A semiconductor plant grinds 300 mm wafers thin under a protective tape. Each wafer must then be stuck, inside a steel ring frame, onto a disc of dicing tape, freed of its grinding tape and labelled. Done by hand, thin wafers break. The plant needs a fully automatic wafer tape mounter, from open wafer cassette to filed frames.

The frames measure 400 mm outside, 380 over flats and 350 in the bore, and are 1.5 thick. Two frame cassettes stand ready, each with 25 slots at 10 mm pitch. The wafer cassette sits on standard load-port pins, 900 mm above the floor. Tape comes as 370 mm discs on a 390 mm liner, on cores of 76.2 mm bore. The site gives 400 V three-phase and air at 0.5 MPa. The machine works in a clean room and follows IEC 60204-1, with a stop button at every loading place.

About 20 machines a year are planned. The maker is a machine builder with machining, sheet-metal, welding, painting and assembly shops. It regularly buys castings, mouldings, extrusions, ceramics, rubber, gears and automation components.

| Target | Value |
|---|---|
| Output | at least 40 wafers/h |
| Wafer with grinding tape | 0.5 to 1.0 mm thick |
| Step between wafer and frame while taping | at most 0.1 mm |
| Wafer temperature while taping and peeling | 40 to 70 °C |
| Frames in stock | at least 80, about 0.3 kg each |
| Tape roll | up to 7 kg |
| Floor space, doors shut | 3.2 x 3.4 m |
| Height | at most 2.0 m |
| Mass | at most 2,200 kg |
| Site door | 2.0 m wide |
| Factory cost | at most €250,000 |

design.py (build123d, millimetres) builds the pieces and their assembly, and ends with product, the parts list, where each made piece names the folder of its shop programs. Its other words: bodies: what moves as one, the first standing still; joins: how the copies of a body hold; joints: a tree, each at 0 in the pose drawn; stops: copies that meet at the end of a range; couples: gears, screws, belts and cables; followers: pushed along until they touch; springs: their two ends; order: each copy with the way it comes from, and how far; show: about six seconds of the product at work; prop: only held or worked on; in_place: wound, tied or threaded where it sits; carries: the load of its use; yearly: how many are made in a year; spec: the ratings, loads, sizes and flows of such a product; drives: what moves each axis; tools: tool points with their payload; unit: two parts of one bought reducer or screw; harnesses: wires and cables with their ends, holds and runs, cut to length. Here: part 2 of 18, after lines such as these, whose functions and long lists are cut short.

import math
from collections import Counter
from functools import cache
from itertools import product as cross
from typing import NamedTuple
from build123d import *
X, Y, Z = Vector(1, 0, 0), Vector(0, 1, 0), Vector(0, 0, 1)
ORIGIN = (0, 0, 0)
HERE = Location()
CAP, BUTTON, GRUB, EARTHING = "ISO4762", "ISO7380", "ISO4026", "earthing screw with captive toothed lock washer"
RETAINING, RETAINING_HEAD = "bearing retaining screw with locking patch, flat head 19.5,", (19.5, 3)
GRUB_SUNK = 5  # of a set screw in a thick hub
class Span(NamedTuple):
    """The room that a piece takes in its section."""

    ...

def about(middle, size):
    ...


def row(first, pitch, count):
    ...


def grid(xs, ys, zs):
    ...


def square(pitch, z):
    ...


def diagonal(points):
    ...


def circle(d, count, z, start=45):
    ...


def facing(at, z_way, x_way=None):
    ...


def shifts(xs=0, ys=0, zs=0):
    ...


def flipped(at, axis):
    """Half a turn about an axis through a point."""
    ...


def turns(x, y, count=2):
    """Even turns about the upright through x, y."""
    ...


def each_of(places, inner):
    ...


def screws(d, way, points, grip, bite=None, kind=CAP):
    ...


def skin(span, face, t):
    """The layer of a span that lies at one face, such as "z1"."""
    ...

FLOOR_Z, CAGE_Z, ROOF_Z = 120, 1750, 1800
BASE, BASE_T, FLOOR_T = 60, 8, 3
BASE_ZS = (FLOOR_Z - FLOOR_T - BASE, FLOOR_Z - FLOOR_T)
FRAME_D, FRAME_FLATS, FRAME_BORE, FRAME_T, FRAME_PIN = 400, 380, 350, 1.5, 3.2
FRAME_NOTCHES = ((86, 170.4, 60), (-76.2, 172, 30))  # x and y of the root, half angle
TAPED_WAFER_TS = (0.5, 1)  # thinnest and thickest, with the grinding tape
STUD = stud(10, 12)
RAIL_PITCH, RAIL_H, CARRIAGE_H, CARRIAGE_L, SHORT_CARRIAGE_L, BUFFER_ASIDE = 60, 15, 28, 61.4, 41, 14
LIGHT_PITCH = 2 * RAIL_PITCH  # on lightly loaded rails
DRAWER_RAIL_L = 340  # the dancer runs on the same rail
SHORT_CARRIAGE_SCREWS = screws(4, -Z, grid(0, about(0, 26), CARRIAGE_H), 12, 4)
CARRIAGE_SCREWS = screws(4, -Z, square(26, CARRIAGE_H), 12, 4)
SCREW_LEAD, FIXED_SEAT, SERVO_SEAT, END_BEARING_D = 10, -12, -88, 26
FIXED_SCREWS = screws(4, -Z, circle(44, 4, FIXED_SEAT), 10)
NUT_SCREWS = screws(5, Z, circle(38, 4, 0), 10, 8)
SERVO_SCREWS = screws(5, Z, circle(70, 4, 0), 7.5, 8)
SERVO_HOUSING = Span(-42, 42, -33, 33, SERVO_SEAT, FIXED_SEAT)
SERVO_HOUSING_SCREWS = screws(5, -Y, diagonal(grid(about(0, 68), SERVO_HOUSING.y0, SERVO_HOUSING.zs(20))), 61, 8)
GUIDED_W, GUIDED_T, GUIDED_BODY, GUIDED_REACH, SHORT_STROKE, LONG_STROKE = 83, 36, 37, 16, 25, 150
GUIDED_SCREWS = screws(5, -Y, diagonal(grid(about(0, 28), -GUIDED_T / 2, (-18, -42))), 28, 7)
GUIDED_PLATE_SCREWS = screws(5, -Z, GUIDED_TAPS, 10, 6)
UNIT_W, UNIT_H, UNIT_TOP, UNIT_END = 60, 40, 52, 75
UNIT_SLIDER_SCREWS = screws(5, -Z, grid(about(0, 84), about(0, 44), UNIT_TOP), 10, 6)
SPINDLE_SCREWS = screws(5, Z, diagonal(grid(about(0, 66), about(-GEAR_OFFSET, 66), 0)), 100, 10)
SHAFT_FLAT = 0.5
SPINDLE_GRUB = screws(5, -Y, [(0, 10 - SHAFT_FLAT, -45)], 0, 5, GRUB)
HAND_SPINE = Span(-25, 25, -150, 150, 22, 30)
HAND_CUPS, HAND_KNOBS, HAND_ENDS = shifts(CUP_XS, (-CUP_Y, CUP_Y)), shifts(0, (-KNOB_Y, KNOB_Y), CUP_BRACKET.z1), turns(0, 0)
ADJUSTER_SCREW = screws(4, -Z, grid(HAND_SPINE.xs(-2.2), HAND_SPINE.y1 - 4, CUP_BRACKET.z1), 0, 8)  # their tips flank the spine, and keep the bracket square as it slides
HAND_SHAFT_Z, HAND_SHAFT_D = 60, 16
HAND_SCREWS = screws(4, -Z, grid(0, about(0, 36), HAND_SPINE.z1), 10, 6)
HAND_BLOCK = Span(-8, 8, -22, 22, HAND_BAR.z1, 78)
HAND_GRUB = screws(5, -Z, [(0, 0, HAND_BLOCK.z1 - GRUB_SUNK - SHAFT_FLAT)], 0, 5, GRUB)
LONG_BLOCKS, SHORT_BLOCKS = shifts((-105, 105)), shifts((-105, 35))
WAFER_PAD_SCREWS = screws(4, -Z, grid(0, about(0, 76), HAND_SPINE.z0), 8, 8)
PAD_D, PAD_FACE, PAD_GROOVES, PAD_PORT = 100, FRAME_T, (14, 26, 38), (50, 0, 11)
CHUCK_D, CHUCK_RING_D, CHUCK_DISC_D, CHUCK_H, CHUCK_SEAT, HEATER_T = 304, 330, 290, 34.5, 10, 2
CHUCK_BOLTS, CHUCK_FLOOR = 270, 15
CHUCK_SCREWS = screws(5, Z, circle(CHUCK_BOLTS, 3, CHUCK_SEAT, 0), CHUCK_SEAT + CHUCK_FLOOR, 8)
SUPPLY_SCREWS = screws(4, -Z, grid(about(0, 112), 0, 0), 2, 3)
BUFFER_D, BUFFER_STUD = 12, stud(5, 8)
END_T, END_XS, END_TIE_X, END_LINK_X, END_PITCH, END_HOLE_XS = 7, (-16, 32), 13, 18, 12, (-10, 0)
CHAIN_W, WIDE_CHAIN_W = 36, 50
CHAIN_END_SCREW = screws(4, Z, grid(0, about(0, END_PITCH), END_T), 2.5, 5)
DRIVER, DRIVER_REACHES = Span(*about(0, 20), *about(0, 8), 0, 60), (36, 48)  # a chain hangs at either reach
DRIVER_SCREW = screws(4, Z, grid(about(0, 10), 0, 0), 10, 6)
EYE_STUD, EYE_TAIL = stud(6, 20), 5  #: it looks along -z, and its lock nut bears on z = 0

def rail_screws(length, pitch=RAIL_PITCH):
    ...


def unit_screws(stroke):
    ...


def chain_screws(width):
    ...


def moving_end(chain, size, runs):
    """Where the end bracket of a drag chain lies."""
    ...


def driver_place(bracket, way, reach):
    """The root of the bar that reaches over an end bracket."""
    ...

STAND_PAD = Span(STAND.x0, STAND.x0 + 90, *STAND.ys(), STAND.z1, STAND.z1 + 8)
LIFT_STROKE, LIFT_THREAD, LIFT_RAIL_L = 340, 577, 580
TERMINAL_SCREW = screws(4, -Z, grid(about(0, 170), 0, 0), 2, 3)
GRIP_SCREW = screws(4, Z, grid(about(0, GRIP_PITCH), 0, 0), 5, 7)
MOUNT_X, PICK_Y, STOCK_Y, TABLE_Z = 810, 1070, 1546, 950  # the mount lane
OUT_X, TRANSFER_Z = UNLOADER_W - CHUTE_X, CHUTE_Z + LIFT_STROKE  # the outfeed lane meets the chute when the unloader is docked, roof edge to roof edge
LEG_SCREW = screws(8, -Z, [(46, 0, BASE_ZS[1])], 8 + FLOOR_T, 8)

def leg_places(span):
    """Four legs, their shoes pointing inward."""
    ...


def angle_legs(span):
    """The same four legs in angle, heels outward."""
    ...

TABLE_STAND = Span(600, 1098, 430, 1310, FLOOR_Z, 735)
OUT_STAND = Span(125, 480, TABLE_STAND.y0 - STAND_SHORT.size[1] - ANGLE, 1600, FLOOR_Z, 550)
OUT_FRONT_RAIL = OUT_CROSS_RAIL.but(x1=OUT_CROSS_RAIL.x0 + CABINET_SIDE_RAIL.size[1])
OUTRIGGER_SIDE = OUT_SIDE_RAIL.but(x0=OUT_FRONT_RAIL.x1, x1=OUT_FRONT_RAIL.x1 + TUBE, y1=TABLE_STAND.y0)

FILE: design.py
OUT_LEGS = [*leg_places(OUT_STAND)[:2], leg_places(OUT_STAND)[3], Pos(OUTRIGGER_SIDE.x, OUT_FRONT_RAIL.y) * Rot(0, 0, 180)]
OUT_STAND_SCREWS = LEG_SCREW.on(*OUT_LEGS)
OUT_ANGLE_LEGS = [*angle_legs(OUT_STAND)[:2], angle_legs(OUT_STAND)[3], angle_legs(OUT_STAND.but(x1=OUTRIGGER_SIDE.x1))[2]]
OUT_DECK = OUT_STAND.but(x0=110, y0=185, z0=OUT_STAND.z1, z1=OUT_STAND.z1 + 12)
OUT_DECK_SCREWS = screws(6, -Z, grid(OUT_STAND.xs(25), OUT_STAND.ys(250), OUT_DECK.z0), 12, 4)

# ---------------------------------------------------------------- Mounter: deck and mount table

TABLE_STROKE, TABLE_THREAD, TABLE_RAIL_L = 500, LIFT_THREAD, 700
TABLE_RANGE = (-TABLE_STROKE - 3, 3)
DECK = TABLE_STAND.but(x0=515, y0=345, z0=TABLE_STAND.z1, z1=755)
DECK_SCREWS = screws(8, -Z, grid(TABLE_STAND.xs(62), TABLE_STAND.ys(20), DECK.z0), 11, 8)
TABLE_RAIL_XS = (670, 930)
TABLE_RAIL_SEATS = [Span(*about(x, 24), *TABLE_STAND.ys(), DECK.z1 - 1, DECK.z1) for x in TABLE_RAIL_XS]  # milled in one set-up, after welding
TABLE_RAILS = [facing((seat.x, PICK_Y - TABLE_STROKE / 2, seat.z0), Z, Y) for seat in TABLE_RAIL_SEATS]
TABLE_RAIL_SCREWS = rail_screws(TABLE_RAIL_L, LIGHT_PITCH).on(*TABLE_RAILS)
TABLE_CARRIAGES = each_of(TABLE_RAILS, shifts(about(TABLE_STROKE / 2, 120)))
TABLE_CARRIAGE_SCREWS = SHORT_CARRIAGE_SCREWS.on(*TABLE_CARRIAGES)
TABLE_SCREW_AT = (740, 620, DECK.z1 - SERVO_HOUSING.y0)
TABLE_SCREW = facing(TABLE_SCREW_AT, Y, -X)
TABLE_SCREW_END, TABLE_SERVO = TABLE_SCREW * Pos(0, 0, TABLE_THREAD), TABLE_SCREW * Pos(0, 0, SERVO_SEAT)
TABLE_FIXED_SCREWS = FIXED_SCREWS.on(TABLE_SCREW)
TABLE_SERVO_SCREWS, TABLE_HOUSING_SCREWS = SERVO_SCREWS.on(TABLE_SERVO), SERVO_HOUSING_SCREWS.on(TABLE_SCREW)
SCREW_POST = Span(*about(TABLE_SCREW_AT[0], 70), *about(TABLE_SCREW_AT[1] + TABLE_THREAD + 7.5, 15), DECK.z1, 812)
SCREW_POST_SCREWS = screws(5, -Z, grid(SCREW_POST.xs(7), SCREW_POST.y, DECK.z1), 57, 8)
SADDLE = Span(*about(TABLE_RAIL_XS[0], 50), *about(PICK_Y, 190), TABLE_RAIL_SEATS[0].z0 + CARRIAGE_H, TABLE_RAIL_SEATS[0].z0 + CARRIAGE_H + 12)
SADDLES = shifts((0, TABLE_RAIL_XS[1] - TABLE_RAIL_XS[0]))
MOUNT_TABLE = Span(*about(MOUNT_X, 420), *about(PICK_Y, 420), 900, TABLE_Z - FRAME_T)
TABLE_WALL = Span(*about(SADDLE.x, 12), *SADDLE.ys(), SADDLE.z1, MOUNT_TABLE.z0)
NUT_WALL = Span(TABLE_WALL.x1, TABLE_RAIL_XS[1] - 6, 1140, 1155, DECK.z1 + 3, MOUNT_TABLE.z0)
TABLE_BUFFERS = shifts(880, (NUT_WALL.y0 + TABLE_RANGE[0] - BUFFER_D / 2, NUT_WALL.y1 + TABLE_RANGE[1] + BUFFER_D / 2), DECK.z1)
NUT_WALL_SCREWS = screws(5, X, grid(NUT_WALL.x0, NUT_WALL.y, (820, 880)), 12, 8).on(*turns(NUT_WALL.x, NUT_WALL.y))
TABLE_NUT = TABLE_SCREW * Pos(0, 0, NUT_WALL.y0 - TABLE_SCREW_AT[1])
TABLE_NUT_SCREWS = NUT_SCREWS.on(TABLE_NUT)
MOUNT_TABLE_SCREWS = screws(5, -Z, grid(TABLE_RAIL_XS, about(PICK_Y, 100), MOUNT_TABLE.z0), 9, 7)
MOUNT_CHUCK = Pos(MOUNT_X, PICK_Y, MOUNT_TABLE.z0 + CHUCK_FLOOR)
# The chuck floats on three springs, 60 N over its weight. The press roller sinks it until the wafer lies level with the frame, which takes the rest of the load
CHUCK_FLOAT, CHUCK_GUIDE_D, CHUCK_GUIDE_FLANGE = 0.8, 12, 2
CHUCK_SPRING = {"wire": 1.5, "outer": 16, "active_coils": 2.5, "free_length": 16.5, "fitted_length": 10}
MOUNT_CHUCK_SCREWS = CHUCK_SCREWS._replace(grip=CHUCK_SCREWS.grip + CHUCK_GUIDE_FLANGE).on(MOUNT_CHUCK)
CHUCK_GUIDES = [MOUNT_CHUCK * turn * Pos(CHUCK_BOLTS / 2, 0) for turn in turns(0, 0, 3)]
CHUCK_SPRINGS = each_of(CHUCK_GUIDES, [Pos(0, 0, -CHUCK_SPRING["fitted_length"])])
FRAME_PINS = [(MOUNT_X + x, PICK_Y + y + (FRAME_PIN / 2 + 0.05) / math.sin(math.radians(half)), TABLE_Z - 10) for x, y, half in FRAME_NOTCHES]
TABLE_CHAIN = facing((TABLE_RAIL_XS[1] + 6 + DRIVER_REACHES[1], 800, DECK.z1), Z, -Y)  # beyond the deck's edge its lower run stands on its own link stops
TABLE_CHAIN_SIZE, TABLE_CHAIN_RUNS = (WIDE_CHAIN_W, 23, 48), (360, 530)  # width, height, bend radius
TABLE_CHAIN_SCREWS = chain_screws(TABLE_CHAIN_SIZE[0]).on(TABLE_CHAIN)
TABLE_CHAIN_END = moving_end(TABLE_CHAIN, TABLE_CHAIN_SIZE, TABLE_CHAIN_RUNS)
TABLE_DRIVER = driver_place(TABLE_CHAIN_END, X, DRIVER_REACHES[1])
TABLE_END_SCREWS, TABLE_DRIVER_SCREWS = CHAIN_END_SCREW.on(TABLE_CHAIN_END), DRIVER_SCREW.on(TABLE_DRIVER)
TABLE_WAYS = (985, 900, DECK.z1), (TABLE_WALL.x0, 1090, 878)  # for its leads, through the deck and the saddle
TAPE_PLATE = Span(560, 580, 510, 865, DECK.z1, 1615)
TAPE_PLATE_SCREWS = screws(8, Z, grid(TAPE_PLATE.x, (535, 740), DECK.z1), 6, 14)
TAPE_PILLAR = Span(483, TAPE_PLATE.x1, TAPE_PLATE.y1, TAPE_PLATE.y1 + 12, *TAPE_PLATE.zs())
TAPE_PILLAR_HEAD, TAPE_PILLAR_SLOPE, TAPE_PILLAR_ZS = 59, (1085, TRANSFER_Z - 10), (1310, 1375)  # the outgoing frames pass its head
TAPE_PILLAR_SCREWS = screws(6, -Y, grid(TAPE_PLATE.x, TAPE_PLATE.y1, TAPE_PILLAR_ZS), 5, 15)
TAPE_PILLAR_WAY = Span(500, 545, *TAPE_PILLAR.ys(), 1010, 1080)  # for the tubes of the press cylinder
TURN_POST = Span(528, 588, 952, 972, DECK.z1, 1285)
TURN_POST_SCREWS = screws(8, Z, grid(TURN_POST.xs(12), TURN_POST.y, DECK.z1), 6, 14)
BEAM_POST = Span(1040, 1096, 1020, 1050, DECK.z1, 888)
BEAM_POST_SCREWS = screws(8, Z, grid(BEAM_POST.xs(12), BEAM_POST.y, DECK.z1), 6, 14)
COLLAR = Span(*about(MOUNT_X, 430), 1285, 1560, *about(TABLE_Z, 10))  # it centres the top frame where the arm picks it
COLLAR_PLAY = 0.2
COLLAR_POSTS = grid(COLLAR.xs(30), 1296, DECK.z1)
COLLAR_STUDS = STUD.on(*[Pos(*point) for point in COLLAR_POSTS])
SIDE_POST = Span(1065, 1095, 440, 470, DECK.z1, 982)
SIDE_POSTS = shifts(ys=(0, 400))
SIDE_RAIL = SIDE_POST.but(y1=SIDE_POST.y1 + 400, z0=SIDE_POST.z1, z1=SIDE_POST.z1 + 30)
SIDE_RAIL_SCREWS = screws(6, -Z, [(SIDE_POST.x, SIDE_POST.y, SIDE_POST.z1)], 14, 10).on(*SIDE_POSTS)
HOSE_AT, HOSE_D, HOSE_PITCH, HOSE_RISE, HOSE_BEND = (558, 392, DECK.z1), 76, 10, 400, (220, 40)
HOSE_MOUTH = Pos(*HOSE_AT) * Pos(0, HOSE_BEND[0], HOSE_RISE) * Rot(-HOSE_BEND[1], 0, 0) * Pos(0, -HOSE_BEND[0])
HOSE_SCREWS = screws(4, -Z, grid(about(HOSE_AT[0], 68), HOSE_AT[1] - 34, DECK.z1), 2, 6)
FILTER_H = 160  # a pleated cone in the hose's foot keeps the printer's paper dust out of the cage

# ---------------------------------------------------------------- Mounter: tape unit

# Axes as y, z on the tape plate. The web comes down over the first guide, hangs in a loop under the dancer, and goes over the second guide,
# under the front guide, over the loop guide and round the third to the peel plate; the liner goes on through the feed nip and round its own roller to the winder.
SUPPLY_AT, WINDER_AT, FEED_AT, DANCER_AT, PRESS_AT = (700, 1570), (598, 1215), (655, 990), (750, 1222), (780, 995)
GUIDE_ROLLERS_AT, LINER_AT = ((718, 1430), (780, 1440), (700, 1085), (833, 1091), (800, 1139)), (535, 1090)
DANCER_STROKE, PRESS_GAP = 60, 20
SUPPLY, WINDER, FEED = (facing((TAPE_PLATE.x0, *at), X, Y) for at in (SUPPLY_AT, WINDER_AT, FEED_AT))
SUPPLY_MOTOR_SCREWS, WINDER_MOTOR_SCREWS, FEED_MOTOR_SCREWS = (SPINDLE_SCREWS.on(place) for place in (SUPPLY, WINDER, FEED))
SUPPLY_GRUB, WINDER_GRUB, FEED_GRUB = (SPINDLE_GRUB.on(place) for place in (SUPPLY, WINDER, FEED))
ROLLER_D, ROLLER_BORE, ROLLER_ZS = 30, 22, (22, 432)
ROLLER_FLANGE_D, ROLLER_FLANGE_W, ROLLER_RAMP, LINER_ROLLER_D = 36, 4, 6, 40  # coned flanges keep the web on the lane
ROLLER_SHAFT_D, ROLLER_SHOULDER_D, ROLLER_BEARING_D, ROLLER_BEARING_W = 17, 19.5, 26, 5  # bearing 6803
ROLLER_BEARINGS = shifts(zs=(ROLLER_ZS[0], ROLLER_ZS[1] - ROLLER_BEARING_W))
ROLLERS = [facing((TAPE_PLATE.x1, *at), X, Y) for at in (*GUIDE_ROLLERS_AT, DANCER_AT)]
ROLLER_END_SCREW = screws(8, -Z, [(0, 0, ROLLER_ZS[1])], 0, 10, RETAINING)
LINER_ROLLER = facing((TAPE_PLATE.x1, *LINER_AT), X, Y)
ROLLER_STUDS, DANCER_STUD = STUD.on(*ROLLERS[:-1], LINER_ROLLER), STUD.on(ROLLERS[-1])
# A loop on the end of its shaft keeps the liner on the plain roller; its hub holds it off the bearing's outer ring
KEEPER_HUB_D, KEEPER_HUB_T = 20, 1  # the keeper bears on the inner ring alone
LINER_KEEPER, LINER_KEEPER_PLACE = Span(-38, -8, -38, 38, 0, 3), LINER_ROLLER * Pos(0, 0, ROLLER_ZS[1] + KEEPER_HUB_T) * Rot(0, 0, -20)
LINER_KEEPER_SCREW = screws(8, -Z, [ORIGIN], LINER_KEEPER.z1)
LINER_KEEPER_SCREWS = LINER_KEEPER_SCREW.on(LINER_KEEPER_PLACE)
DANCER_SLIDE_Z = 1160  # the carriage stays under the outfeed lane
DANCER_RAIL = facing((TAPE_PLATE.x0, 712, DANCER_SLIDE_Z + DANCER_STROKE / 2), -X, Z)
DANCER_RAIL_SCREWS = rail_screws(DRAWER_RAIL_L, LIGHT_PITCH).on(DANCER_RAIL)
DANCER_CARRIAGE = DANCER_RAIL * Pos(-DANCER_STROKE / 2, 0)
DANCER_CARRIAGE_SCREWS = CARRIAGE_SCREWS.on(DANCER_CARRIAGE)
DANCER_BLOCK = Span(TAPE_PLATE.x0 - CARRIAGE_H - 12, TAPE_PLATE.x0 - CARRIAGE_H, 650, DANCER_AT[0] + 15, DANCER_SLIDE_Z - 20, DANCER_AT[1] + 15)
TAPE_CHEEK = Span(1025, 1035, 632, 865, 962, 1152)
PRESS_BEAM = Span(TAPE_PLATE.x1, TAPE_CHEEK.x0, PRESS_AT[0] + GUIDED_T / 2, PRESS_AT[0] + GUIDED_T / 2 + 15, 1050, 1110)
# A second yoke and cylinder press a bare roller core evenly on the feed sleeve with 150 N, and lift it for threading
PINCH_AT, PINCH_LIFT = (FEED_AT[0], FEED_AT[1] + 36.8), 8
PINCH = Pos(0, PINCH_AT[0] - PRESS_AT[0], PINCH_AT[1] - PRESS_AT[1])
BEAM_SCREW_ZS = (1072, 1100)
PINCH_BEAM = PINCH * Pos(0, 0, PINCH_LIFT) * flipped((0, PRESS_BEAM.y, sum(BEAM_SCREW_ZS) / 2), X)
TIE_BAR = PRESS_BEAM.but(y0=835, y1=860, z0=1028, z1=1048)
TIE_ROD_D, TIE_RODS_AT = 20, ((857, 1130), (857, 1428), (857, 1530))  # the upper two and their end bracket fence the supply roll
TIE_RODS = [facing((TAPE_PLATE.x1, *at), X, Y) for at in TIE_RODS_AT]
FENCE_BRACKET = Span(992, TAPE_CHEEK.x0 + 3, 812, 872, 1414, 1545)
FENCE_ROOT_SCREWS = screws(5, X, [(TAPE_PLATE.x1, *at) for at in TIE_RODS_AT[1:]], 12, 8)
FENCE_BRACKET_SCREWS = screws(5, -X, [(TAPE_CHEEK.x0, *at) for at in TIE_RODS_AT[1:]], 3, 5)
PEEL_EDGE = [(752, 958), (700, 1006), (688, 985), (751, 957)]
TIE_POINTS = [*((PRESS_BEAM.y, z) for z in BEAM_SCREW_ZS), (TIE_BAR.y, TIE_BAR.z), TIE_RODS_AT[0], (702, 990), (716, 982)]
PINCH_POINTS = [tuple((PINCH_BEAM * Pos(0, PRESS_BEAM.y, z)).position)[1:] for z in BEAM_SCREW_ZS]
PINCH_ROOT_SCREWS = screws(5, X, [(TAPE_PLATE.x1, *at) for at in PINCH_POINTS], 12, 8)
TIE_ROOT_SCREWS = screws(5, X, [(TAPE_PLATE.x1, *at) for at in TIE_POINTS], 12, 8)
TIE_END_SCREWS = screws(5, -X, [(TAPE_CHEEK.x0, *at) for at in TIE_POINTS + PINCH_POINTS], 10, 8)
PEEL_PLATE = Span(*PRESS_BEAM.xs(), 688, 752, 957, 1006)
FEED_END = TAPE_CHEEK.x0 - TAPE_PLATE.x0
YOKE_BAR = Span(*about(MOUNT_X, 424), *about(PRESS_AT[0], 32), 1030, 1040)
YOKE_CHEEK = YOKE_BAR.but(x1=YOKE_BAR.x0 + 10, z0=PRESS_AT[1] - 17, z1=YOKE_BAR.z0)
YOKE_CHEEKS = turns(MOUNT_X, PRESS_AT[0])
YOKE_SCREWS = screws(4, -Z, grid(YOKE_CHEEK.x, YOKE_CHEEK.ys(7), YOKE_BAR.z0), 10, 6).on(*YOKE_CHEEKS)
PRESS_ROLLER = facing((MOUNT_X, *PRESS_AT), X, Y)
PRESS_BEARINGS = each_of([PRESS_ROLLER], shifts(zs=(-202 - ROLLER_BEARING_W, 202)))
PRESS_CYLINDER = facing((MOUNT_X, PRESS_AT[0], YOKE_BAR.z1 + GUIDED_REACH), -Z, X)
PRESS_CYLINDER_SCREWS, PRESS_PLATE_SCREWS = GUIDED_SCREWS.on(PRESS_CYLINDER), GUIDED_PLATE_SCREWS.on(PRESS_CYLINDER)
PINCH_RODS = PINCH * PRESS_CYLINDER
PINCH_CYLINDER = PINCH_RODS * Pos(0, 0, -PINCH_LIFT)
PINCH_CYLINDER_SCREWS, PINCH_PLATE_SCREWS, PINCH_YOKE_SCREWS = GUIDED_SCREWS.on(PINCH_CYLINDER), PRESS_PLATE_SCREWS.on(PINCH), YOKE_SCREWS.on(PINCH)
TUBE_WAYS = [(TAPE_PLATE.x0, 782, 1086), (TAPE_PLATE.x0, 650, 1110)]  # for the tubes of the two cylinders
TAPE_LEG = Span(TAPE_CHEEK.x1, TAPE_CHEEK.x1 + 20, 750, 810, DECK.z1, 1015)  # it carries the outer cheek, so that the rollers stay parallel to the table
TAPE_LEG_FOOT = Span(*TAPE_LEG.xs(), *TAPE_LEG.ys(-24), DECK.z1, DECK.z1 + 10)
TAPE_LEG_SCREWS = screws(8, -Z, grid(TAPE_LEG.x, TAPE_LEG_FOOT.ys(11), DECK.z1), 10, 10)
TAPE_LEG_HEAD_SCREWS = screws(6, -X, grid(TAPE_LEG.x0, TAPE_LEG.y, (975, 1003)), 15, 10)
# The supply spindle has two chucks for cores of 76.2; their flanges hold the roll on the lane
WEB_W, CORE_BORE = 390, 76.2
REEL_D = 28  # one spindle serves supply, feed roller and winder; the liner's end is stuck on the bare winder, and its roll is drawn off the free end
CORE_CHUCKS = [Pos(0, 0, MOUNT_X - TAPE_PLATE.x0) * Rot(turn, 0, 0) * Pos(0, 0, -WEB_W / 2) for turn in (0, 180)]
ROLL_GUARD, ROLL_GUARD_SLOT = Span(TAPE_PLATE.x1, 990, 786, 811, 1262, 1344), Span(602, 872, 786, 788, 1281, 1310)
ROLL_GUARDS = [Pos(0, -184, 56), HERE]  # under the supply roll, and between the rising and the falling web
ROLL_GUARD_SCREW = screws(4, -X, grid(TAPE_PLATE.x1, ROLL_GUARD.y1 - 10, ROLL_GUARD.zs(15)), 2, 6)
ROLL_GUARD_SCREWS = ROLL_GUARD_SCREW.on(*ROLL_GUARDS)
# The dancer starts the supply motor at its upper sensor and stops it at the lower; the third looks under the third guide for the leading edge of each disc
TAPE_EYES = [*(facing(point, X) for point in grid(TAPE_PLATE.x1, DANCER_BLOCK.y0 + 10, about(DANCER_RAIL.position.Z, DANCER_STROKE + 20))), facing((MOUNT_X + 90, PRESS_BEAM.y1, PRESS_BEAM.z0 + 9), Y)]
DANCER_EYE_STUDS, DISC_EYE_STUD = EYE_STUD.on(*TAPE_EYES[:2]), EYE_STUD.on(TAPE_EYES[2])
GUIDE_END_SCREWS, DANCER_END_SCREW = ROLLER_END_SCREW.on(*ROLLERS[:-1]), ROLLER_END_SCREW.on(ROLLERS[-1])

# ---------------------------------------------------------------- Mounter: frame stocker

STOCK_THREAD, STOCK_WALL, DRAWER_STROKE = 477, 8, 250
STOCK_FOOT = Span(1000, 1098, 1400, 1740, FLOOR_Z, FLOOR_Z + 12)
STOCK_FOOT_SCREWS = screws(8, -Z, grid((1009, 1027), (1575, 1720), BASE_ZS[1]), 9 + FLOOR_T, 8)
STOCK_COLUMN = Span(1060, 1120, STOCK_FOOT.y0, STOCK_FOOT.y0 + 60, STOCK_FOOT.z1, 878)
STOCK_COLUMNS = shifts(ys=(0, STOCK_FOOT.size[1] - 60))
STOCK_CAP = Span(*STOCK_COLUMN.xs(), *STOCK_FOOT.ys(), STOCK_COLUMN.z1, BEAM_POST.z1)
STOCK_TIE = Span(STOCK_COLUMN.x1, STOCK_COLUMN.x1 + 10, *STOCK_FOOT.ys(10), 300, 400)
# The rails' seats in the columns, the servo's seat in the tie and the bearing seat in the cap are cut in one set-up, after welding
STOCK_RAIL_SEAT = skin(STOCK_COLUMN, "x0", 2).but(z0=STOCK_COLUMN.z1 - TABLE_RAIL_L - 6)
STOCK_SEAT = Span(STOCK_TIE.x0, STOCK_TIE.x0 + 1, *about(STOCK_FOOT.y, 100), *STOCK_TIE.zs())
STOCK_SCREW_AT = (STOCK_SEAT.x1 + SERVO_HOUSING.y0, STOCK_FOOT.y, STOCK_CAP.z0 - STOCK_THREAD)
STOCK_SCREW = facing(STOCK_SCREW_AT, Z, Y)
STOCK_SCREW_END, STOCK_SERVO = STOCK_SCREW * Pos(0, 0, STOCK_THREAD), STOCK_SCREW * Pos(0, 0, SERVO_SEAT)
STOCK_FIXED_SCREWS = FIXED_SCREWS.on(STOCK_SCREW)
STOCK_SERVO_SCREWS, STOCK_HOUSING_SCREWS = SERVO_SCREWS.on(STOCK_SERVO), SERVO_HOUSING_SCREWS.on(STOCK_SCREW)
STOCK_RAILS = each_of(STOCK_COLUMNS, [facing((STOCK_RAIL_SEAT.x1, STOCK_RAIL_SEAT.y, STOCK_RAIL_SEAT.z), -X, Z)])
STOCK_RAIL_SCREWS = rail_screws(TABLE_RAIL_L, LIGHT_PITCH).on(*STOCK_RAILS)
STOCK_CARRIAGES = each_of(STOCK_RAILS, shifts(about(0, 90)))
STOCK_CARRIAGE_SCREWS = SHORT_CARRIAGE_SCREWS.on(*STOCK_CARRIAGES)
STOCK_BACK = Span(STOCK_RAIL_SEAT.x1 - CARRIAGE_H - 12, STOCK_RAIL_SEAT.x1 - CARRIAGE_H, 1390, 1750, 445, 612)
STOCK_NUT_BLOCK = Span(STOCK_BACK.x1, 1112, *about(STOCK_FOOT.y, 60), 455, 475)
STOCK_NUT_BLOCK_SCREWS = screws(6, X, grid(STOCK_BACK.x1, STOCK_NUT_BLOCK.ys(12), STOCK_NUT_BLOCK.z), 6, 10)
STOCK_NUT = STOCK_SCREW * Pos(0, 0, STOCK_NUT_BLOCK.z0 - STOCK_SCREW_AT[2])
STOCK_NUT_SCREWS = NUT_SCREWS.on(STOCK_NUT)
STOCK_GUSSET = Span(700, STOCK_BACK.x0, STOCK_BACK.y0, STOCK_BACK.y0 + 12, 450, STOCK_BACK.z1)
STOCK_GUSSETS = shifts(ys=(0, STOCK_BACK.size[1] - 12))
STOCK_SHELF = Span(605, STOCK_BACK.x1, *STOCK_BACK.ys(), STOCK_BACK.z1, 622)
DRAWER = Span(*about(MOUNT_X, 406), STOCK_Y - FRAME_FLATS / 2, STOCK_SHELF.y1, 673, 683)
DRAWER_HOLE = 64
STOCK_STROKE = TABLE_Z - DRAWER.z1
STOCK_BUFFERS = [STOCK_CARRIAGES[k] * Pos(k * STOCK_STROKE + end, BUFFER_ASIDE) for k, end in enumerate(about(0, SHORT_CARRIAGE_L + BUFFER_D))]
DRAWER_RAIL_XS = about(MOUNT_X, 250)
DRAWER_RAILS = [facing((x, DRAWER.y1 - DRAWER_RAIL_L / 2, DRAWER.z0), -Z, Y) for x in DRAWER_RAIL_XS]
DRAWER_RAIL_SCREWS = rail_screws(DRAWER_RAIL_L, LIGHT_PITCH).on(*DRAWER_RAILS)
DRAWER_CARRIAGES = each_of(DRAWER_RAILS, [Pos(120, 0)])
DRAWER_BUFFER = DRAWER_CARRIAGES[0] * Pos(-DRAWER_STROKE - (CARRIAGE_L + BUFFER_D) / 2, BUFFER_ASIDE)
HOME_BUFFERS = each_of(DRAWER_CARRIAGES, [Pos((CARRIAGE_L + BUFFER_D) / 2, BUFFER_ASIDE)])  # they stop the drawer where the index pin drops in
DRAWER_RISER = Span(-22, 22, -19, 19, CARRIAGE_H, DRAWER.z0 - STOCK_SHELF.z1)
DRAWER_RISER_SCREW = screws(4, -Z, square(26, CARRIAGE_H), 12, 4)
DRAWER_RISER_FOOT_SCREW = screws(5, -Z, grid(about(0, 30), 0, DRAWER_RISER.z1), 8, 8)
DRAWER_RISER_SCREWS, DRAWER_RISER_FOOT_SCREWS = DRAWER_RISER_SCREW.on(*DRAWER_CARRIAGES), DRAWER_RISER_FOOT_SCREW.on(*DRAWER_CARRIAGES)
DRAWER_BAR = Span(-6, 6, -6, 6, 0, 232)
DRAWER_BARS = [*shifts(about(MOUNT_X, 32), STOCK_Y + FRAME_FLATS / 2 + 6.5, DRAWER.z1), Pos(MOUNT_X + FRAME_NOTCHES[0][0], STOCK_Y + 180, DRAWER.z1) * Rot(0, 0, 45)]
DRAWER_BAR_SCREW = screws(6, Z, [ORIGIN], 10, 10)
DRAWER_BAR_SCREWS = DRAWER_BAR_SCREW.on(*DRAWER_BARS)
DRAWER_FRONT = Span(*about(MOUNT_X, 130), DRAWER.y1, DRAWER.y1 + 5, 625, DRAWER.z1)
DRAWER_FRONT_SCREWS = screws(4, -Y, grid(DRAWER_FRONT.xs(8), DRAWER.y1, DRAWER.z), 5, 7)
DRAWER_GRIP = facing((MOUNT_X, DRAWER_FRONT.y1, 645), Y, X)
DRAWER_GRIP_SCREWS = GRIP_SCREW.on(DRAWER_GRIP)
INDEX_BLOCK = Span(STOCK_SHELF.x0, 650, 1700, DRAWER.y1, STOCK_SHELF.z1, DRAWER.z0 - 2)
INDEX_BLOCK_SCREWS = screws(5, Z, grid(INDEX_BLOCK.x, INDEX_BLOCK.ys(10), INDEX_BLOCK.z0), 10, 8)
INDEX_AT, INDEX_LIFT = (INDEX_BLOCK.x, INDEX_BLOCK.y, DRAWER.z1), 7
STOCK_GUIDE = Span(MOUNT_X + FRAME_FLATS / 2 + 1, MOUNT_X + FRAME_FLATS / 2 + 11, *about(STOCK_Y, 20), 670, COLLAR.z0)
STOCK_GUIDES = [turns(MOUNT_X, STOCK_Y, 4)[k] for k in (0, 2, 3)]
STOCK_GUIDE_SCREWS = screws(5, -Z, [(STOCK_GUIDE.x, STOCK_Y, COLLAR.z0)], 10, 8).on(*STOCK_GUIDES)
FIBRE_BANKS = [facing((STOCK_COLUMN.x + 8, STOCK_FOOT.y1, 835), Y, Z), facing((922, STOCK_BACK.y1, 560), Y, Z)]
FIBRE_SCREW = screws(3, -Z, grid(about(0, 72), 0, 0), 2, 5)
COLUMN_FIBRE_SCREWS, LIFT_FIBRE_SCREWS = (FIBRE_SCREW.on(place) for place in FIBRE_BANKS)

GUSSET_SCREWS = screws(4, -Y, grid((982, 998), STOCK_BACK.y1, 603), 0, 8)  # for a cable clamp
COLLAR_SCREWS = screws(6, -Z, [(x, y, COLLAR.z0) for x, y, _ in COLLAR_POSTS], 10, 10)
STACK_EYE = facing((COLLAR.x0, 1480, COLLAR.z), -X)  # finds the top of the stack as it rises

# ---------------------------------------------------------------- Mounter: frame arm

UNIT_STROKE = 510  # frame arm and peel head have the same linear unit
ARM_STROKE, ARM_X = STOCK_Y - PICK_Y, 1066
ARM_BEAM = Span(1036, 1143, 985, 1745, BEAM_POST.z1, 900)
ARM_BEAM_SCREWS = screws(5, -Z, grid(BEAM_POST.x, BEAM_POST.y, ARM_BEAM.z0) + grid(STOCK_CAP.x, STOCK_CAP.ys(78), ARM_BEAM.z0), 6.5, 7)
ARM_UNIT = facing((ARM_X, PICK_Y - UNIT_END, ARM_BEAM.z1), Z, Y)
ARM_SLIDER = ARM_UNIT * Pos(UNIT_END + ARM_STROKE, 0)
ARM_UNIT_SCREWS, ARM_SLIDER_SCREWS = unit_screws(UNIT_STROKE).on(ARM_UNIT), UNIT_SLIDER_SCREWS.on(ARM_SLIDER)
ARM_ADAPTER = Span(*about(ARM_X, UNIT_W), *about(STOCK_Y, 100), ARM_BEAM.z1 + UNIT_TOP, ARM_BEAM.z1 + UNIT_TOP + 16)
ARM_RODS = facing((ARM_X, STOCK_Y, ARM_ADAPTER.z1 + GUIDED_REACH), -Z, Y)
ARM_CYLINDER = ARM_RODS * Pos(0, 0, -SHORT_STROKE)
ARM_BODY = Span(*about(0, 89), *about(0, 50), -GUIDED_BODY - SHORT_STROKE - 5, GUIDED_REACH - 2)  # its plate sinks into the body
ARM_BODY_SCREW = screws(5, -Y, diagonal(grid(about(0, 28), ARM_BODY.y0, (-18, -42))), 28, 7)
ARM_CYLINDER_SCREWS, ARM_PLATE_SCREWS = ARM_BODY_SCREW.on(ARM_CYLINDER), GUIDED_PLATE_SCREWS.on(ARM_RODS)
ARM_HAND_Z = MOUNT_TABLE.z1 + SHORT_STROKE
ARM_HAND = Pos(MOUNT_X, STOCK_Y, ARM_HAND_Z)
ARM_FLANGE = Span(1020, ARM_X + ARM_BODY.y0, *about(STOCK_Y, 86), *about(ARM_HAND_Z + HAND_SHAFT_Z, 78))
ARM_HUB_D, ARM_HUB_L, ARM_SHAFT_L = 30, 52, 338
SHAFT_COLLAR_D, SHAFT_COLLAR_W = 34, 9
ARM_SHAFT_AT = (ARM_FLANGE.x0, STOCK_Y, ARM_FLANGE.z)
ARM_SHAFT = facing(ARM_SHAFT_AT, -X, Z)
SHAFT_COLLARS = [facing((MOUNT_X + side * (LONG_BLOCKS[1].position.X + HAND_BLOCK.x1), STOCK_Y, ARM_FLANGE.z), X * side, Z) for side in (1, -1)]
ARM_SHAFT_GRUB = screws(5, -Z, [(ARM_FLANGE.x0 - 20, STOCK_Y, ARM_FLANGE.z + 18 - GRUB_SUNK - SHAFT_FLAT)], 0, 5, GRUB)
ARM_HAND_SCREWS = HAND_SCREWS.on(ARM_HAND)
ADJUSTER_SCREWS = ADJUSTER_SCREW.on(*each_of([ARM_HAND], HAND_ENDS))
ARM_GRUBS = HAND_GRUB.on(*each_of([ARM_HAND], LONG_BLOCKS))
HAND_RING_DS, HAND_RING_T, HAND_RING_LOBES = (236, 296), 4, circle(270, 4, HAND_SPINE.z0)
HAND_RING_SCREW = screws(4, Z, grid(0, about(0, 270), HAND_SPINE.z0), HAND_RING_T, 4)
HAND_RING_SCREWS = HAND_RING_SCREW.on(ARM_HAND)
ARM_CHAIN = facing((1118, 1560, ARM_BEAM.z1), Z, -Y)
ARM_CHAIN_SIZE, ARM_CHAIN_RUNS = (CHAIN_W, 20, 48), (260, 284)
ARM_CHAIN_SCREWS = chain_screws(ARM_CHAIN_SIZE[0]).on(ARM_CHAIN)
ARM_CHAIN_END = moving_end(ARM_CHAIN, ARM_CHAIN_SIZE, ARM_CHAIN_RUNS)
ARM_DRIVER = driver_place(ARM_CHAIN_END, X, DRIVER_REACHES[1])
ARM_END_SCREWS, ARM_DRIVER_SCREWS = CHAIN_END_SCREW.on(ARM_CHAIN_END), DRIVER_SCREW.on(ARM_DRIVER)
ARM_LUG = Span(ARM_DRIVER.position.X - DRIVER_SCREW.grip, ARM_DRIVER.position.X, *about(ARM_DRIVER.position.Y, 20), ARM_ADAPTER.z0, 1034)
ARM_WAY = Span(1118, 1134, 1605, 1660, *ARM_BEAM.zs())

# ---------------------------------------------------------------- Mounter: turnover arm

TURN_STROKE, TURN_Z = 170, 1020
TURN_RANGE = (MOUNT_TABLE.z1 + HAND_SHAFT_Z - TURN_Z, TRANSFER_Z + 2 * PAD_FACE - TAPED_WAFER_TS[0] - HAND_SHAFT_Z - TURN_Z)
TURN_SLIDER = facing((TURN_POST.x, TURN_POST.y1, TURN_Z), Y, Z)
TURN_UNIT = TURN_SLIDER * Pos(-UNIT_END - 12, 0)
TURN_UNIT_SCREWS, TURN_SLIDER_SCREWS = unit_screws(TURN_STROKE).on(TURN_UNIT), UNIT_SLIDER_SCREWS.on(TURN_SLIDER)
ROTARY = Span(*about(TURN_POST.x, 64), *about(PICK_Y, 72), *about(TURN_Z, 72))
TURN_PLATE = Span(*ROTARY.xs(), TURN_POST.y1 + UNIT_TOP, ROTARY.y0, *about(TURN_Z, 100))
ROTARY_SCREWS = screws(5, -Y, diagonal(grid(ROTARY.xs(10)[::-1], ROTARY.y0, ROTARY.zs(10))), 62, 8)
TURN_SHAFT = facing((ROTARY.x1, PICK_Y, TURN_Z), X)
TURN_SHAFT_L, TURN_SHAFT_BORE = 270, 8  # the vacuum goes through it
ROTARY_PORTS = grid(ROTARY.x0 + 14, ROTARY.y1, row(ROTARY.z0 + 12, 14, 3))  # to and fro, and the vacuum
TURN_HAND = Pos(MOUNT_X, PICK_Y, TURN_Z - HAND_SHAFT_Z)
TURN_HAND_SCREWS, TURN_PAD_SCREWS = HAND_SCREWS.on(TURN_HAND), WAFER_PAD_SCREWS.on(TURN_HAND)
TURN_GRUBS = HAND_GRUB.on(*each_of([TURN_HAND], SHORT_BLOCKS))

# ---------------------------------------------------------------- Mounter: outfeed lane and peel table

OUT_HAND_Y, OUT_REACH, OUT_END_Y = 380, 340, -350
OUT_CYLINDER = Span(110, 178, -175, 1585, 762, 880)
OUT_POST = Span(*OUT_CYLINDER.xs(), *about(0, 25), OUT_DECK.z1, OUT_CYLINDER.z0)
OUT_POSTS = shifts(ys=(330, 1520))
# The cylinder is held from below, by the nuts that it has in the two T-slots of its profile
OUT_SLOT_XS, OUT_SEAT_T, OUT_STEM_W = OUT_CYLINDER.xs(10), 16, 30
SLOT_NUT, OUT_GROOVE_ZS = Span(*about(0, 12), *about(0, 20), 3, 9), row(OUT_CYLINDER.z0 + 20.5, 36, 3)
OUT_CYLINDER_SCREW = screws(6, Z, grid(OUT_SLOT_XS, 0, OUT_CYLINDER.z0), OUT_SEAT_T, SLOT_NUT.z1)
OUT_CYLINDER_SCREWS = OUT_CYLINDER_SCREW.on(*OUT_POSTS)
OUT_SLIDER = Span(OUT_CYLINDER.x1 + 0.05, 190, *about(OUT_HAND_Y + OUT_REACH, 200), *OUT_CYLINDER.zs(6))
OUT_END_PLATE = Span(*OUT_CYLINDER.xs(-1), OUT_CYLINDER.y0 - 12, OUT_CYLINDER.y0, *OUT_CYLINDER.zs(-2))
OUT_END_SCREWS = screws(5, Y, grid(OUT_CYLINDER.xs(14), OUT_CYLINDER.y0, OUT_CYLINDER.zs(12)), 6, 10)
OUT_PORTS, OUT_PORT_D = grid(OUT_CYLINDER.x, OUT_END_PLATE.y0, (778, 806)), 12  # M12 x 1.5
OUT_CUSHION, OUT_CUSHION_D = facing((OUT_CYLINDER.x + 6, OUT_CYLINDER.y0, 828), -Y), 14  # the tail of the cylinder's own shock absorber
OUT_GUARD = Span(OUT_CYLINDER.x0 - 2, OUT_CYLINDER.x0, -168, 400, 858, 942)
OUT_GUARD_SCREWS = screws(5, X, grid(OUT_GUARD.x1, (-150, -110, 380), 870), 2, 6)
MAST_PLATE = Span(OUT_SLIDER.x1, 202, *about(OUT_SLIDER.y, 110), OUT_SLIDER.z0, 988)
MAST_PLATE_SCREWS = screws(5, -X, grid(OUT_SLIDER.x1, MAST_PLATE.ys(15), OUT_SLIDER.zs(20)), 6, 8)
MAST_TIE_ZS = (884, 960)
OUT_CHAIN_X = MAST_PLATE.x0 - 1  # 12 clear of the posts and of the vacuum box
OUT_CHAIN = facing((OUT_CHAIN_X, OUT_SLIDER.y, OUT_DECK.z1), Z, Y)
OUT_CHAIN_SIZE, OUT_CHAIN_RUNS = (CHAIN_W, 20, 63), (385, 367)
OUT_CHAIN_SCREWS = chain_screws(OUT_CHAIN_SIZE[0]).on(OUT_CHAIN)
OUT_CHAIN_END = moving_end(OUT_CHAIN, OUT_CHAIN_SIZE, OUT_CHAIN_RUNS)
MAST_TAB = Span(*MAST_PLATE.xs(), MAST_PLATE.y - 20, MAST_PLATE.y + 10, OUT_CHAIN_END.position.Z + END_T, MAST_PLATE.z0)
MAST_TAB_SCREWS = screws(4, Z, grid(END_HOLE_XS, -END_PITCH / 2, END_T), CHAIN_END_SCREW.grip).on(OUT_CHAIN_END)
MAST_BRIDGE = Span(98, MAST_PLATE.x1, *about(OUT_SLIDER.y, 80), MAST_PLATE.z1, 1000)
OUT_HAND_Z = TRANSFER_Z + SHORT_STROKE
OUT_HAND = Pos(OUT_X, OUT_HAND_Y, OUT_HAND_Z)
BOOM = Span(58, OUT_X + 25, OUT_HAND_Y - 30, OUT_SLIDER.y + 45, OUT_HAND_Z + HAND_SPINE.z1, OUT_HAND_Z + HAND_SPINE.z1 + 15)
MAST = MAST_BRIDGE.but(x1=MAST_BRIDGE.x0 + 15, z0=MAST_BRIDGE.z1, z1=1248)
# The hand is lifted by a slide table, whose preloaded ball guide bears the boom's moments
OUT_LIFT_TABLE = Span(BOOM.x0, MAST.x0 - 2, *about(MAST.y, 68), 1176, BOOM.z0)
OUT_LIFT = Span(OUT_LIFT_TABLE.x0 + 12, MAST.x0, *about(MAST.y, 72), 1150, BOOM.z0 - 13 - SHORT_STROKE)
OUT_LIFT_RODS, OUT_LIFT_PORTS = grid(OUT_LIFT.x, about(MAST.y, 26), OUT_LIFT.z1), grid(OUT_LIFT.x, OUT_LIFT.y0, (1239, 1197))
OUT_LIFT_SCREWS = screws(6, -X, grid(MAST.x0, OUT_LIFT.ys(10), OUT_LIFT.zs(18)), MAST.size[0], 10)
BOOM_SCREWS, OUT_HAND_SCREWS = screws(5, -Z, grid(OUT_LIFT_TABLE.xs(8), OUT_LIFT_TABLE.ys(7), BOOM.z0), 8, 8), HAND_SCREWS.on(OUT_HAND)
VACUUM_BOX = Span(219, 458, 193, 600, 700, 985)
VACUUM_ENDS = shifts(ys=(0, VACUUM_BOX.size[1] - 10))
VACUUM_RISER = Span(VACUUM_BOX.x0 + 8, VACUUM_BOX.x1 + 8, VACUUM_BOX.y0 - 3, VACUUM_BOX.y0 + 40, OUT_DECK.z1, 756)
VACUUM_RISERS = turns(VACUUM_RISER.x, VACUUM_BOX.y)
VACUUM_RISER_SCREWS = screws(5, -Z, grid(VACUUM_RISER.xs(40), VACUUM_RISER.y1 - 12, OUT_DECK.z1), 3, 5).on(*VACUUM_RISERS)
VACUUM_END, VACUUM_TOP = skin(VACUUM_BOX, "y0", 10).but(z1=982), skin(VACUUM_BOX, "z1", 3)
VACUUM_COVER = VACUUM_BOX.but(x1=VACUUM_BOX.x1 + 3, z0=760)
VACUUM_END_SCREWS = screws(5, Y, grid(VACUUM_RISER.xs(24), VACUUM_BOX.y0, 725), 3, 7).on(*VACUUM_RISERS)
VACUUM_TOP_SCREWS = screws(4, -Z, grid(VACUUM_BOX.xs(20), VACUUM_BOX.ys(5), VACUUM_TOP.z0) + [(VACUUM_BOX.x, VACUUM_END.y, VACUUM_TOP.z0)], 3, 5, BUTTON)
LANE_WAY = (270, 385, VACUUM_BOX.z1)  # for the leads of the remote terminal
EJECTORS = facing((VACUUM_BOX.x1, 310, 820), -X, Y)
EJECTOR_SCREWS = TERMINAL_SCREW.on(EJECTORS)
EJECTOR_PORTS = grid(row(-68, 17, 9), 40, 45)
LANE_TERMINAL = Pos(290, 310, VACUUM_BOX.z1)
LANE_TERMINAL_SCREWS = SUPPLY_SCREWS.on(LANE_TERMINAL)
# A second chain takes the tape sensor's lead to the peel head, apart from the heater's; its long upper run glides in a trough on the peel bed
LANE_TRAY = Span(*about(450, STAND_PAD.size[0]), *about(440, STAND_PAD.size[1]), VACUUM_BOX.z1, VACUUM_BOX.z1 + STAND_PAD.size[2])  # a plate like the traverse stand's pads
LANE_TRAY_SCREWS = screws(4, -Z, grid(LANE_TRAY.x0 + 22, LANE_TRAY.ys(60), LANE_TRAY.z0), LANE_TRAY.size[2], 3)
LANE_CHAIN = facing((461, 565, LANE_TRAY.z1), Z, -Y)
LANE_CHAIN_SIZE, LANE_CHAIN_RUNS = (CHAIN_W, 20, 30), (40, 1255)
LANE_CHAIN_SCREWS = chain_screws(CHAIN_W).on(LANE_CHAIN)
LANE_CHAIN_END = moving_end(LANE_CHAIN, LANE_CHAIN_SIZE, LANE_CHAIN_RUNS)
LANE_END_SCREWS = CHAIN_END_SCREW.on(LANE_CHAIN_END)
PEDESTAL_D, PEDESTAL_FLANGE_D, PEDESTAL_FLANGE_T, PEDESTAL_BOLTS = 139.7, 220, 12, 190
PEDESTAL_SCREW = screws(8, -Z, circle(PEDESTAL_BOLTS, 3, 0, 0), PEDESTAL_FLANGE_T, 8)


def pedestal_ends(x, y, z0, z1, turn=0):
    return [Pos(x, y, z0), Pos(x, y, z1) * Rot(180, 0, turn)]


PEEL_TABLE = Span(*about(OUT_X, 394), *about(PICK_Y, 400), TRANSFER_Z - CHUCK_H - CHUCK_FLOOR, TRANSFER_Z)
# Table and peel head stand on one machined bed, so that the sealing force closes within it
PEEL_BED = Span(125, 435, 955, 1845, 1088, 1108)
PEEL_PEDESTAL = pedestal_ends(OUT_X, PICK_Y, OUT_DECK.z1, PEEL_BED.z0, 60)
PEEL_BED_PEDESTAL = pedestal_ends(OUT_X, 1480, OUT_DECK.z1, PEEL_BED.z0)
PEEL_POSTS, PEEL_POST_D = [Pos(OUT_X + x, PICK_Y + y, z) for x, y, z in circle(PEDESTAL_BOLTS, 3, PEEL_BED.z1, 0)], 40
PEEL_TABLE_SCREWS = screws(5, Z, [(0, 0, PEEL_TABLE.z0 - PEEL_BED.z1)], PEEL_TABLE.z0 - PEEL_BED.z0).on(*PEEL_POSTS)  # their heads lie in the flange's large holes
PEEL_BED_SCREWS = PEDESTAL_SCREW.on(PEEL_BED_PEDESTAL[1], PEEL_PEDESTAL[1])
PEEL_GROOVE_R, PEEL_GROOVE_W = 178.5, 5  # the turned frame lies on its tape, a disc of 370, which covers the groove and 4 of the outer land
PEEL_CHUCK = Pos(OUT_X, PICK_Y, TRANSFER_Z - CHUCK_H)
PEEL_CHUCK_SCREWS = CHUCK_SCREWS.on(PEEL_CHUCK)
LANE_TROUGH = Span(PEEL_BED.x1, 487, 890, 1800, LANE_CHAIN_END.position.Z - LANE_CHAIN_SIZE[1] - 2, PEEL_BED.z1)
LANE_TROUGH_SCREWS = screws(4, -X, grid(PEEL_BED.x1, row(990, 390, 3), PEEL_BED.z), 2, 6, BUTTON)
IONISER_SUPPLY, IONISER_EAR_Z = Span(LANE_TROUGH.x1, 545, 1400, 1520, 1067, 1207), 1077
IONISER_SUPPLY_SCREWS = screws(4, -X, grid(LANE_TROUGH.x1, IONISER_SUPPLY.ys(-8), IONISER_EAR_Z), 2, 6)
AIR_UNIT = Pos(340, 800, OUT_DECK.z1)
AIR_UNIT_SCREWS = SUPPLY_SCREWS.on(AIR_UNIT)
AIR_PORTS = grid((-45, 45), 0, 142)

# ---------------------------------------------------------------- Mounter: peel head

PEEL_STROKE, PEEL_RAIL_XS = UNIT_STROKE, (150, 405)  # the blade's nose runs 22 past the wafer's near edge
# The foot rides on two rails and passes under the table; the unit between them only drives it. Two cheeks reach over the table and hold the blade at both ends.
PEEL_FOOT = Span(PEEL_RAIL_XS[0] - 20, PEEL_RAIL_XS[1] + 20, 1696, 1840, PEEL_BED.z1 + CARRIAGE_H, PEEL_BED.z1 + UNIT_TOP + 16)
PEEL_SLIDER = facing((OUT_X, PEEL_FOOT.y, PEEL_BED.z1), Z, Y)
PEEL_UNIT = PEEL_SLIDER * Pos(-UNIT_END - PEEL_STROKE, 0)
PEEL_UNIT_SCREWS, PEEL_SLIDER_SCREWS = unit_screws(PEEL_STROKE).on(PEEL_UNIT), UNIT_SLIDER_SCREWS.on(PEEL_SLIDER)
PEEL_RAILS = [facing((x, PEEL_BED.y1 - 2 - TABLE_RAIL_L / 2, PEEL_BED.z1), Z, Y) for x in PEEL_RAIL_XS]  # the same rails as the mount table's
PEEL_CARRIAGES = [facing(point, Z, Y) for point in grid(PEEL_RAIL_XS, PEEL_FOOT.ys(21), PEEL_BED.z1)]
PEEL_RAIL_SCREWS, PEEL_CARRIAGE_SCREWS = rail_screws(TABLE_RAIL_L, LIGHT_PITCH).on(*PEEL_RAILS), SHORT_CARRIAGE_SCREWS.on(*PEEL_CARRIAGES)
PEEL_CHEEK = Span(*about(PEEL_RAIL_XS[0], 12), 1260, PEEL_FOOT.y1, PEEL_FOOT.z1, 1430)
PEEL_ROOT = PEEL_CHEEK.but(y0=PEEL_TABLE.y1 + PEEL_STROKE, z1=TRANSFER_Z + 5)
PEEL_CHEEK_SCREWS = screws(6, Z, grid(PEEL_ROOT.x, (*PEEL_ROOT.ys(12), PEEL_ROOT.y), PEEL_FOOT.z1), 12, 12)
INNER_CHEEK = Span(*about(2 * OUT_X - PEEL_CHEEK.x, 12), 1318, PEEL_FOOT.y1, 1214, 1360)
PEEL_KNEE = Span(380, INNER_CHEEK.x0, PEEL_FOOT.y1 - 50, PEEL_FOOT.y1, PEEL_FOOT.z1, 1290)  # it reaches over the ioniser's supply
KNEE_POST = Span(*about(LANE_CHAIN.position.X, 24), *PEEL_KNEE.ys(), LANE_CHAIN_END.position.Z + END_T, 1325)  # it tows the lane chain
PEEL_EYE = facing((KNEE_POST.x, KNEE_POST.y1, KNEE_POST.z1 - 12), Y)  # it sees the peeled tape rise to the spool
PEEL_KNEE_SCREWS = screws(6, Z, grid(PEEL_RAIL_XS[1], PEEL_KNEE.ys(9), PEEL_FOOT.z1), 12, 12)
INNER_CHEEK_SCREWS = screws(6, -X, grid(INNER_CHEEK.x0, PEEL_KNEE.ys(10), (INNER_CHEEK.z0 + 10, PEEL_KNEE.z1 - 10)), 12, 12)
# The strip runs from its braked reel round the lead roller, 20 under the raised shoe and under the blade; it folds back over the blade's nose
# by 155 degrees to the return roller, and goes up to the spool. The shoe seals it to the far edge of the grinding tape, and the head peels toward -y.
STRIP_REEL_AT, WASTE_AT, STRIP_ROLLERS_AT = (1320, 1412), (1420, 1385), ((1274, TRANSFER_Z + 16), (1356, TRANSFER_Z + 39))
PEEL_BAR, PEEL_NOSE_L = Span(PEEL_CHEEK.x1, INNER_CHEEK.x0, 1345, 1408, TRANSFER_Z + 2.5, TRANSFER_Z + 20.5), 40
PEEL_BAR_YS, PEEL_BAR_SLOT = (1353, 1371), Span(*about(0, 12), *about(0, 5.5), *about(0, 7.5))  # each end is set in these slots, on a feeler gauge that lies on the table
PEEL_BAR_SCREWS = screws(5, X, grid(PEEL_BAR.x0, PEEL_BAR_YS, PEEL_BAR.z), 12, 8)
PEEL_BAR_END_SCREWS = screws(5, -X, grid(PEEL_BAR.x1, PEEL_BAR_YS, PEEL_BAR.z), 12, 8)
STRIP_ROLLER_D, STRIP_ROLLER_BORE, STRIP_ROLLER_ZS = 22, 16, (16, 326)
STRIP_ROLLERS = [facing((PEEL_CHEEK.x1, *at), X) for at in STRIP_ROLLERS_AT]
STRIP_ROLLER_SCREW = screws(8, -Z, [(0, 0, STRIP_ROLLER_ZS[1])], 0, 10, RETAINING)
STRIP_ROLLER_SCREWS = STRIP_ROLLER_SCREW.on(*STRIP_ROLLERS)
STRIP_REEL = facing((PEEL_CHEEK.x1, *STRIP_REEL_AT), X)
PEEL_STUDS = STUD.on(STRIP_REEL, *STRIP_ROLLERS)
STRIP_ZS = about(OUT_X - PEEL_CHEEK.x1, 50)
STRIP_SCREW = screws(8, -Z, [(0, 0, STRIP_ZS[1])], 0, 10, RETAINING)
STRIP_END_SCREW = STRIP_SCREW.on(STRIP_REEL)
REEL_BRAKE_Z = STRIP_ZS[0] - CHUCK_SPRING["fitted_length"]  # a spring like the chuck's presses the reel on its end washer, and so keeps the strip taut
WASTE = facing((PEEL_CHEEK.x0, *WASTE_AT), X, Y)
WASTE_MOTOR_SCREWS, WASTE_GRUB = SPINDLE_SCREWS.on(WASTE), SPINDLE_GRUB.on(WASTE)
SEAL_SHOE = Span(*about(OUT_X, 81), *about(1310, 26), TRANSFER_Z + SHORT_STROKE, TRANSFER_Z + SHORT_STROKE + 16)
SEAL_INSULATOR = SEAL_SHOE.but(z0=SEAL_SHOE.z1, z1=SEAL_SHOE.z1 + 5)
SEAL_CYLINDER = facing((OUT_X, SEAL_SHOE.y, SEAL_INSULATOR.z1 + GUIDED_REACH), -Z, X)
SEAL_CYLINDER_SCREWS, SEAL_SHOE_SCREWS = GUIDED_SCREWS.on(SEAL_CYLINDER), GUIDED_PLATE_SCREWS.on(SEAL_CYLINDER)
SEAL_BRACKET = Span(*PEEL_BAR.xs(), SEAL_SHOE.y + GUIDED_T / 2, SEAL_SHOE.y + GUIDED_T / 2 + 12, 1300, 1355)
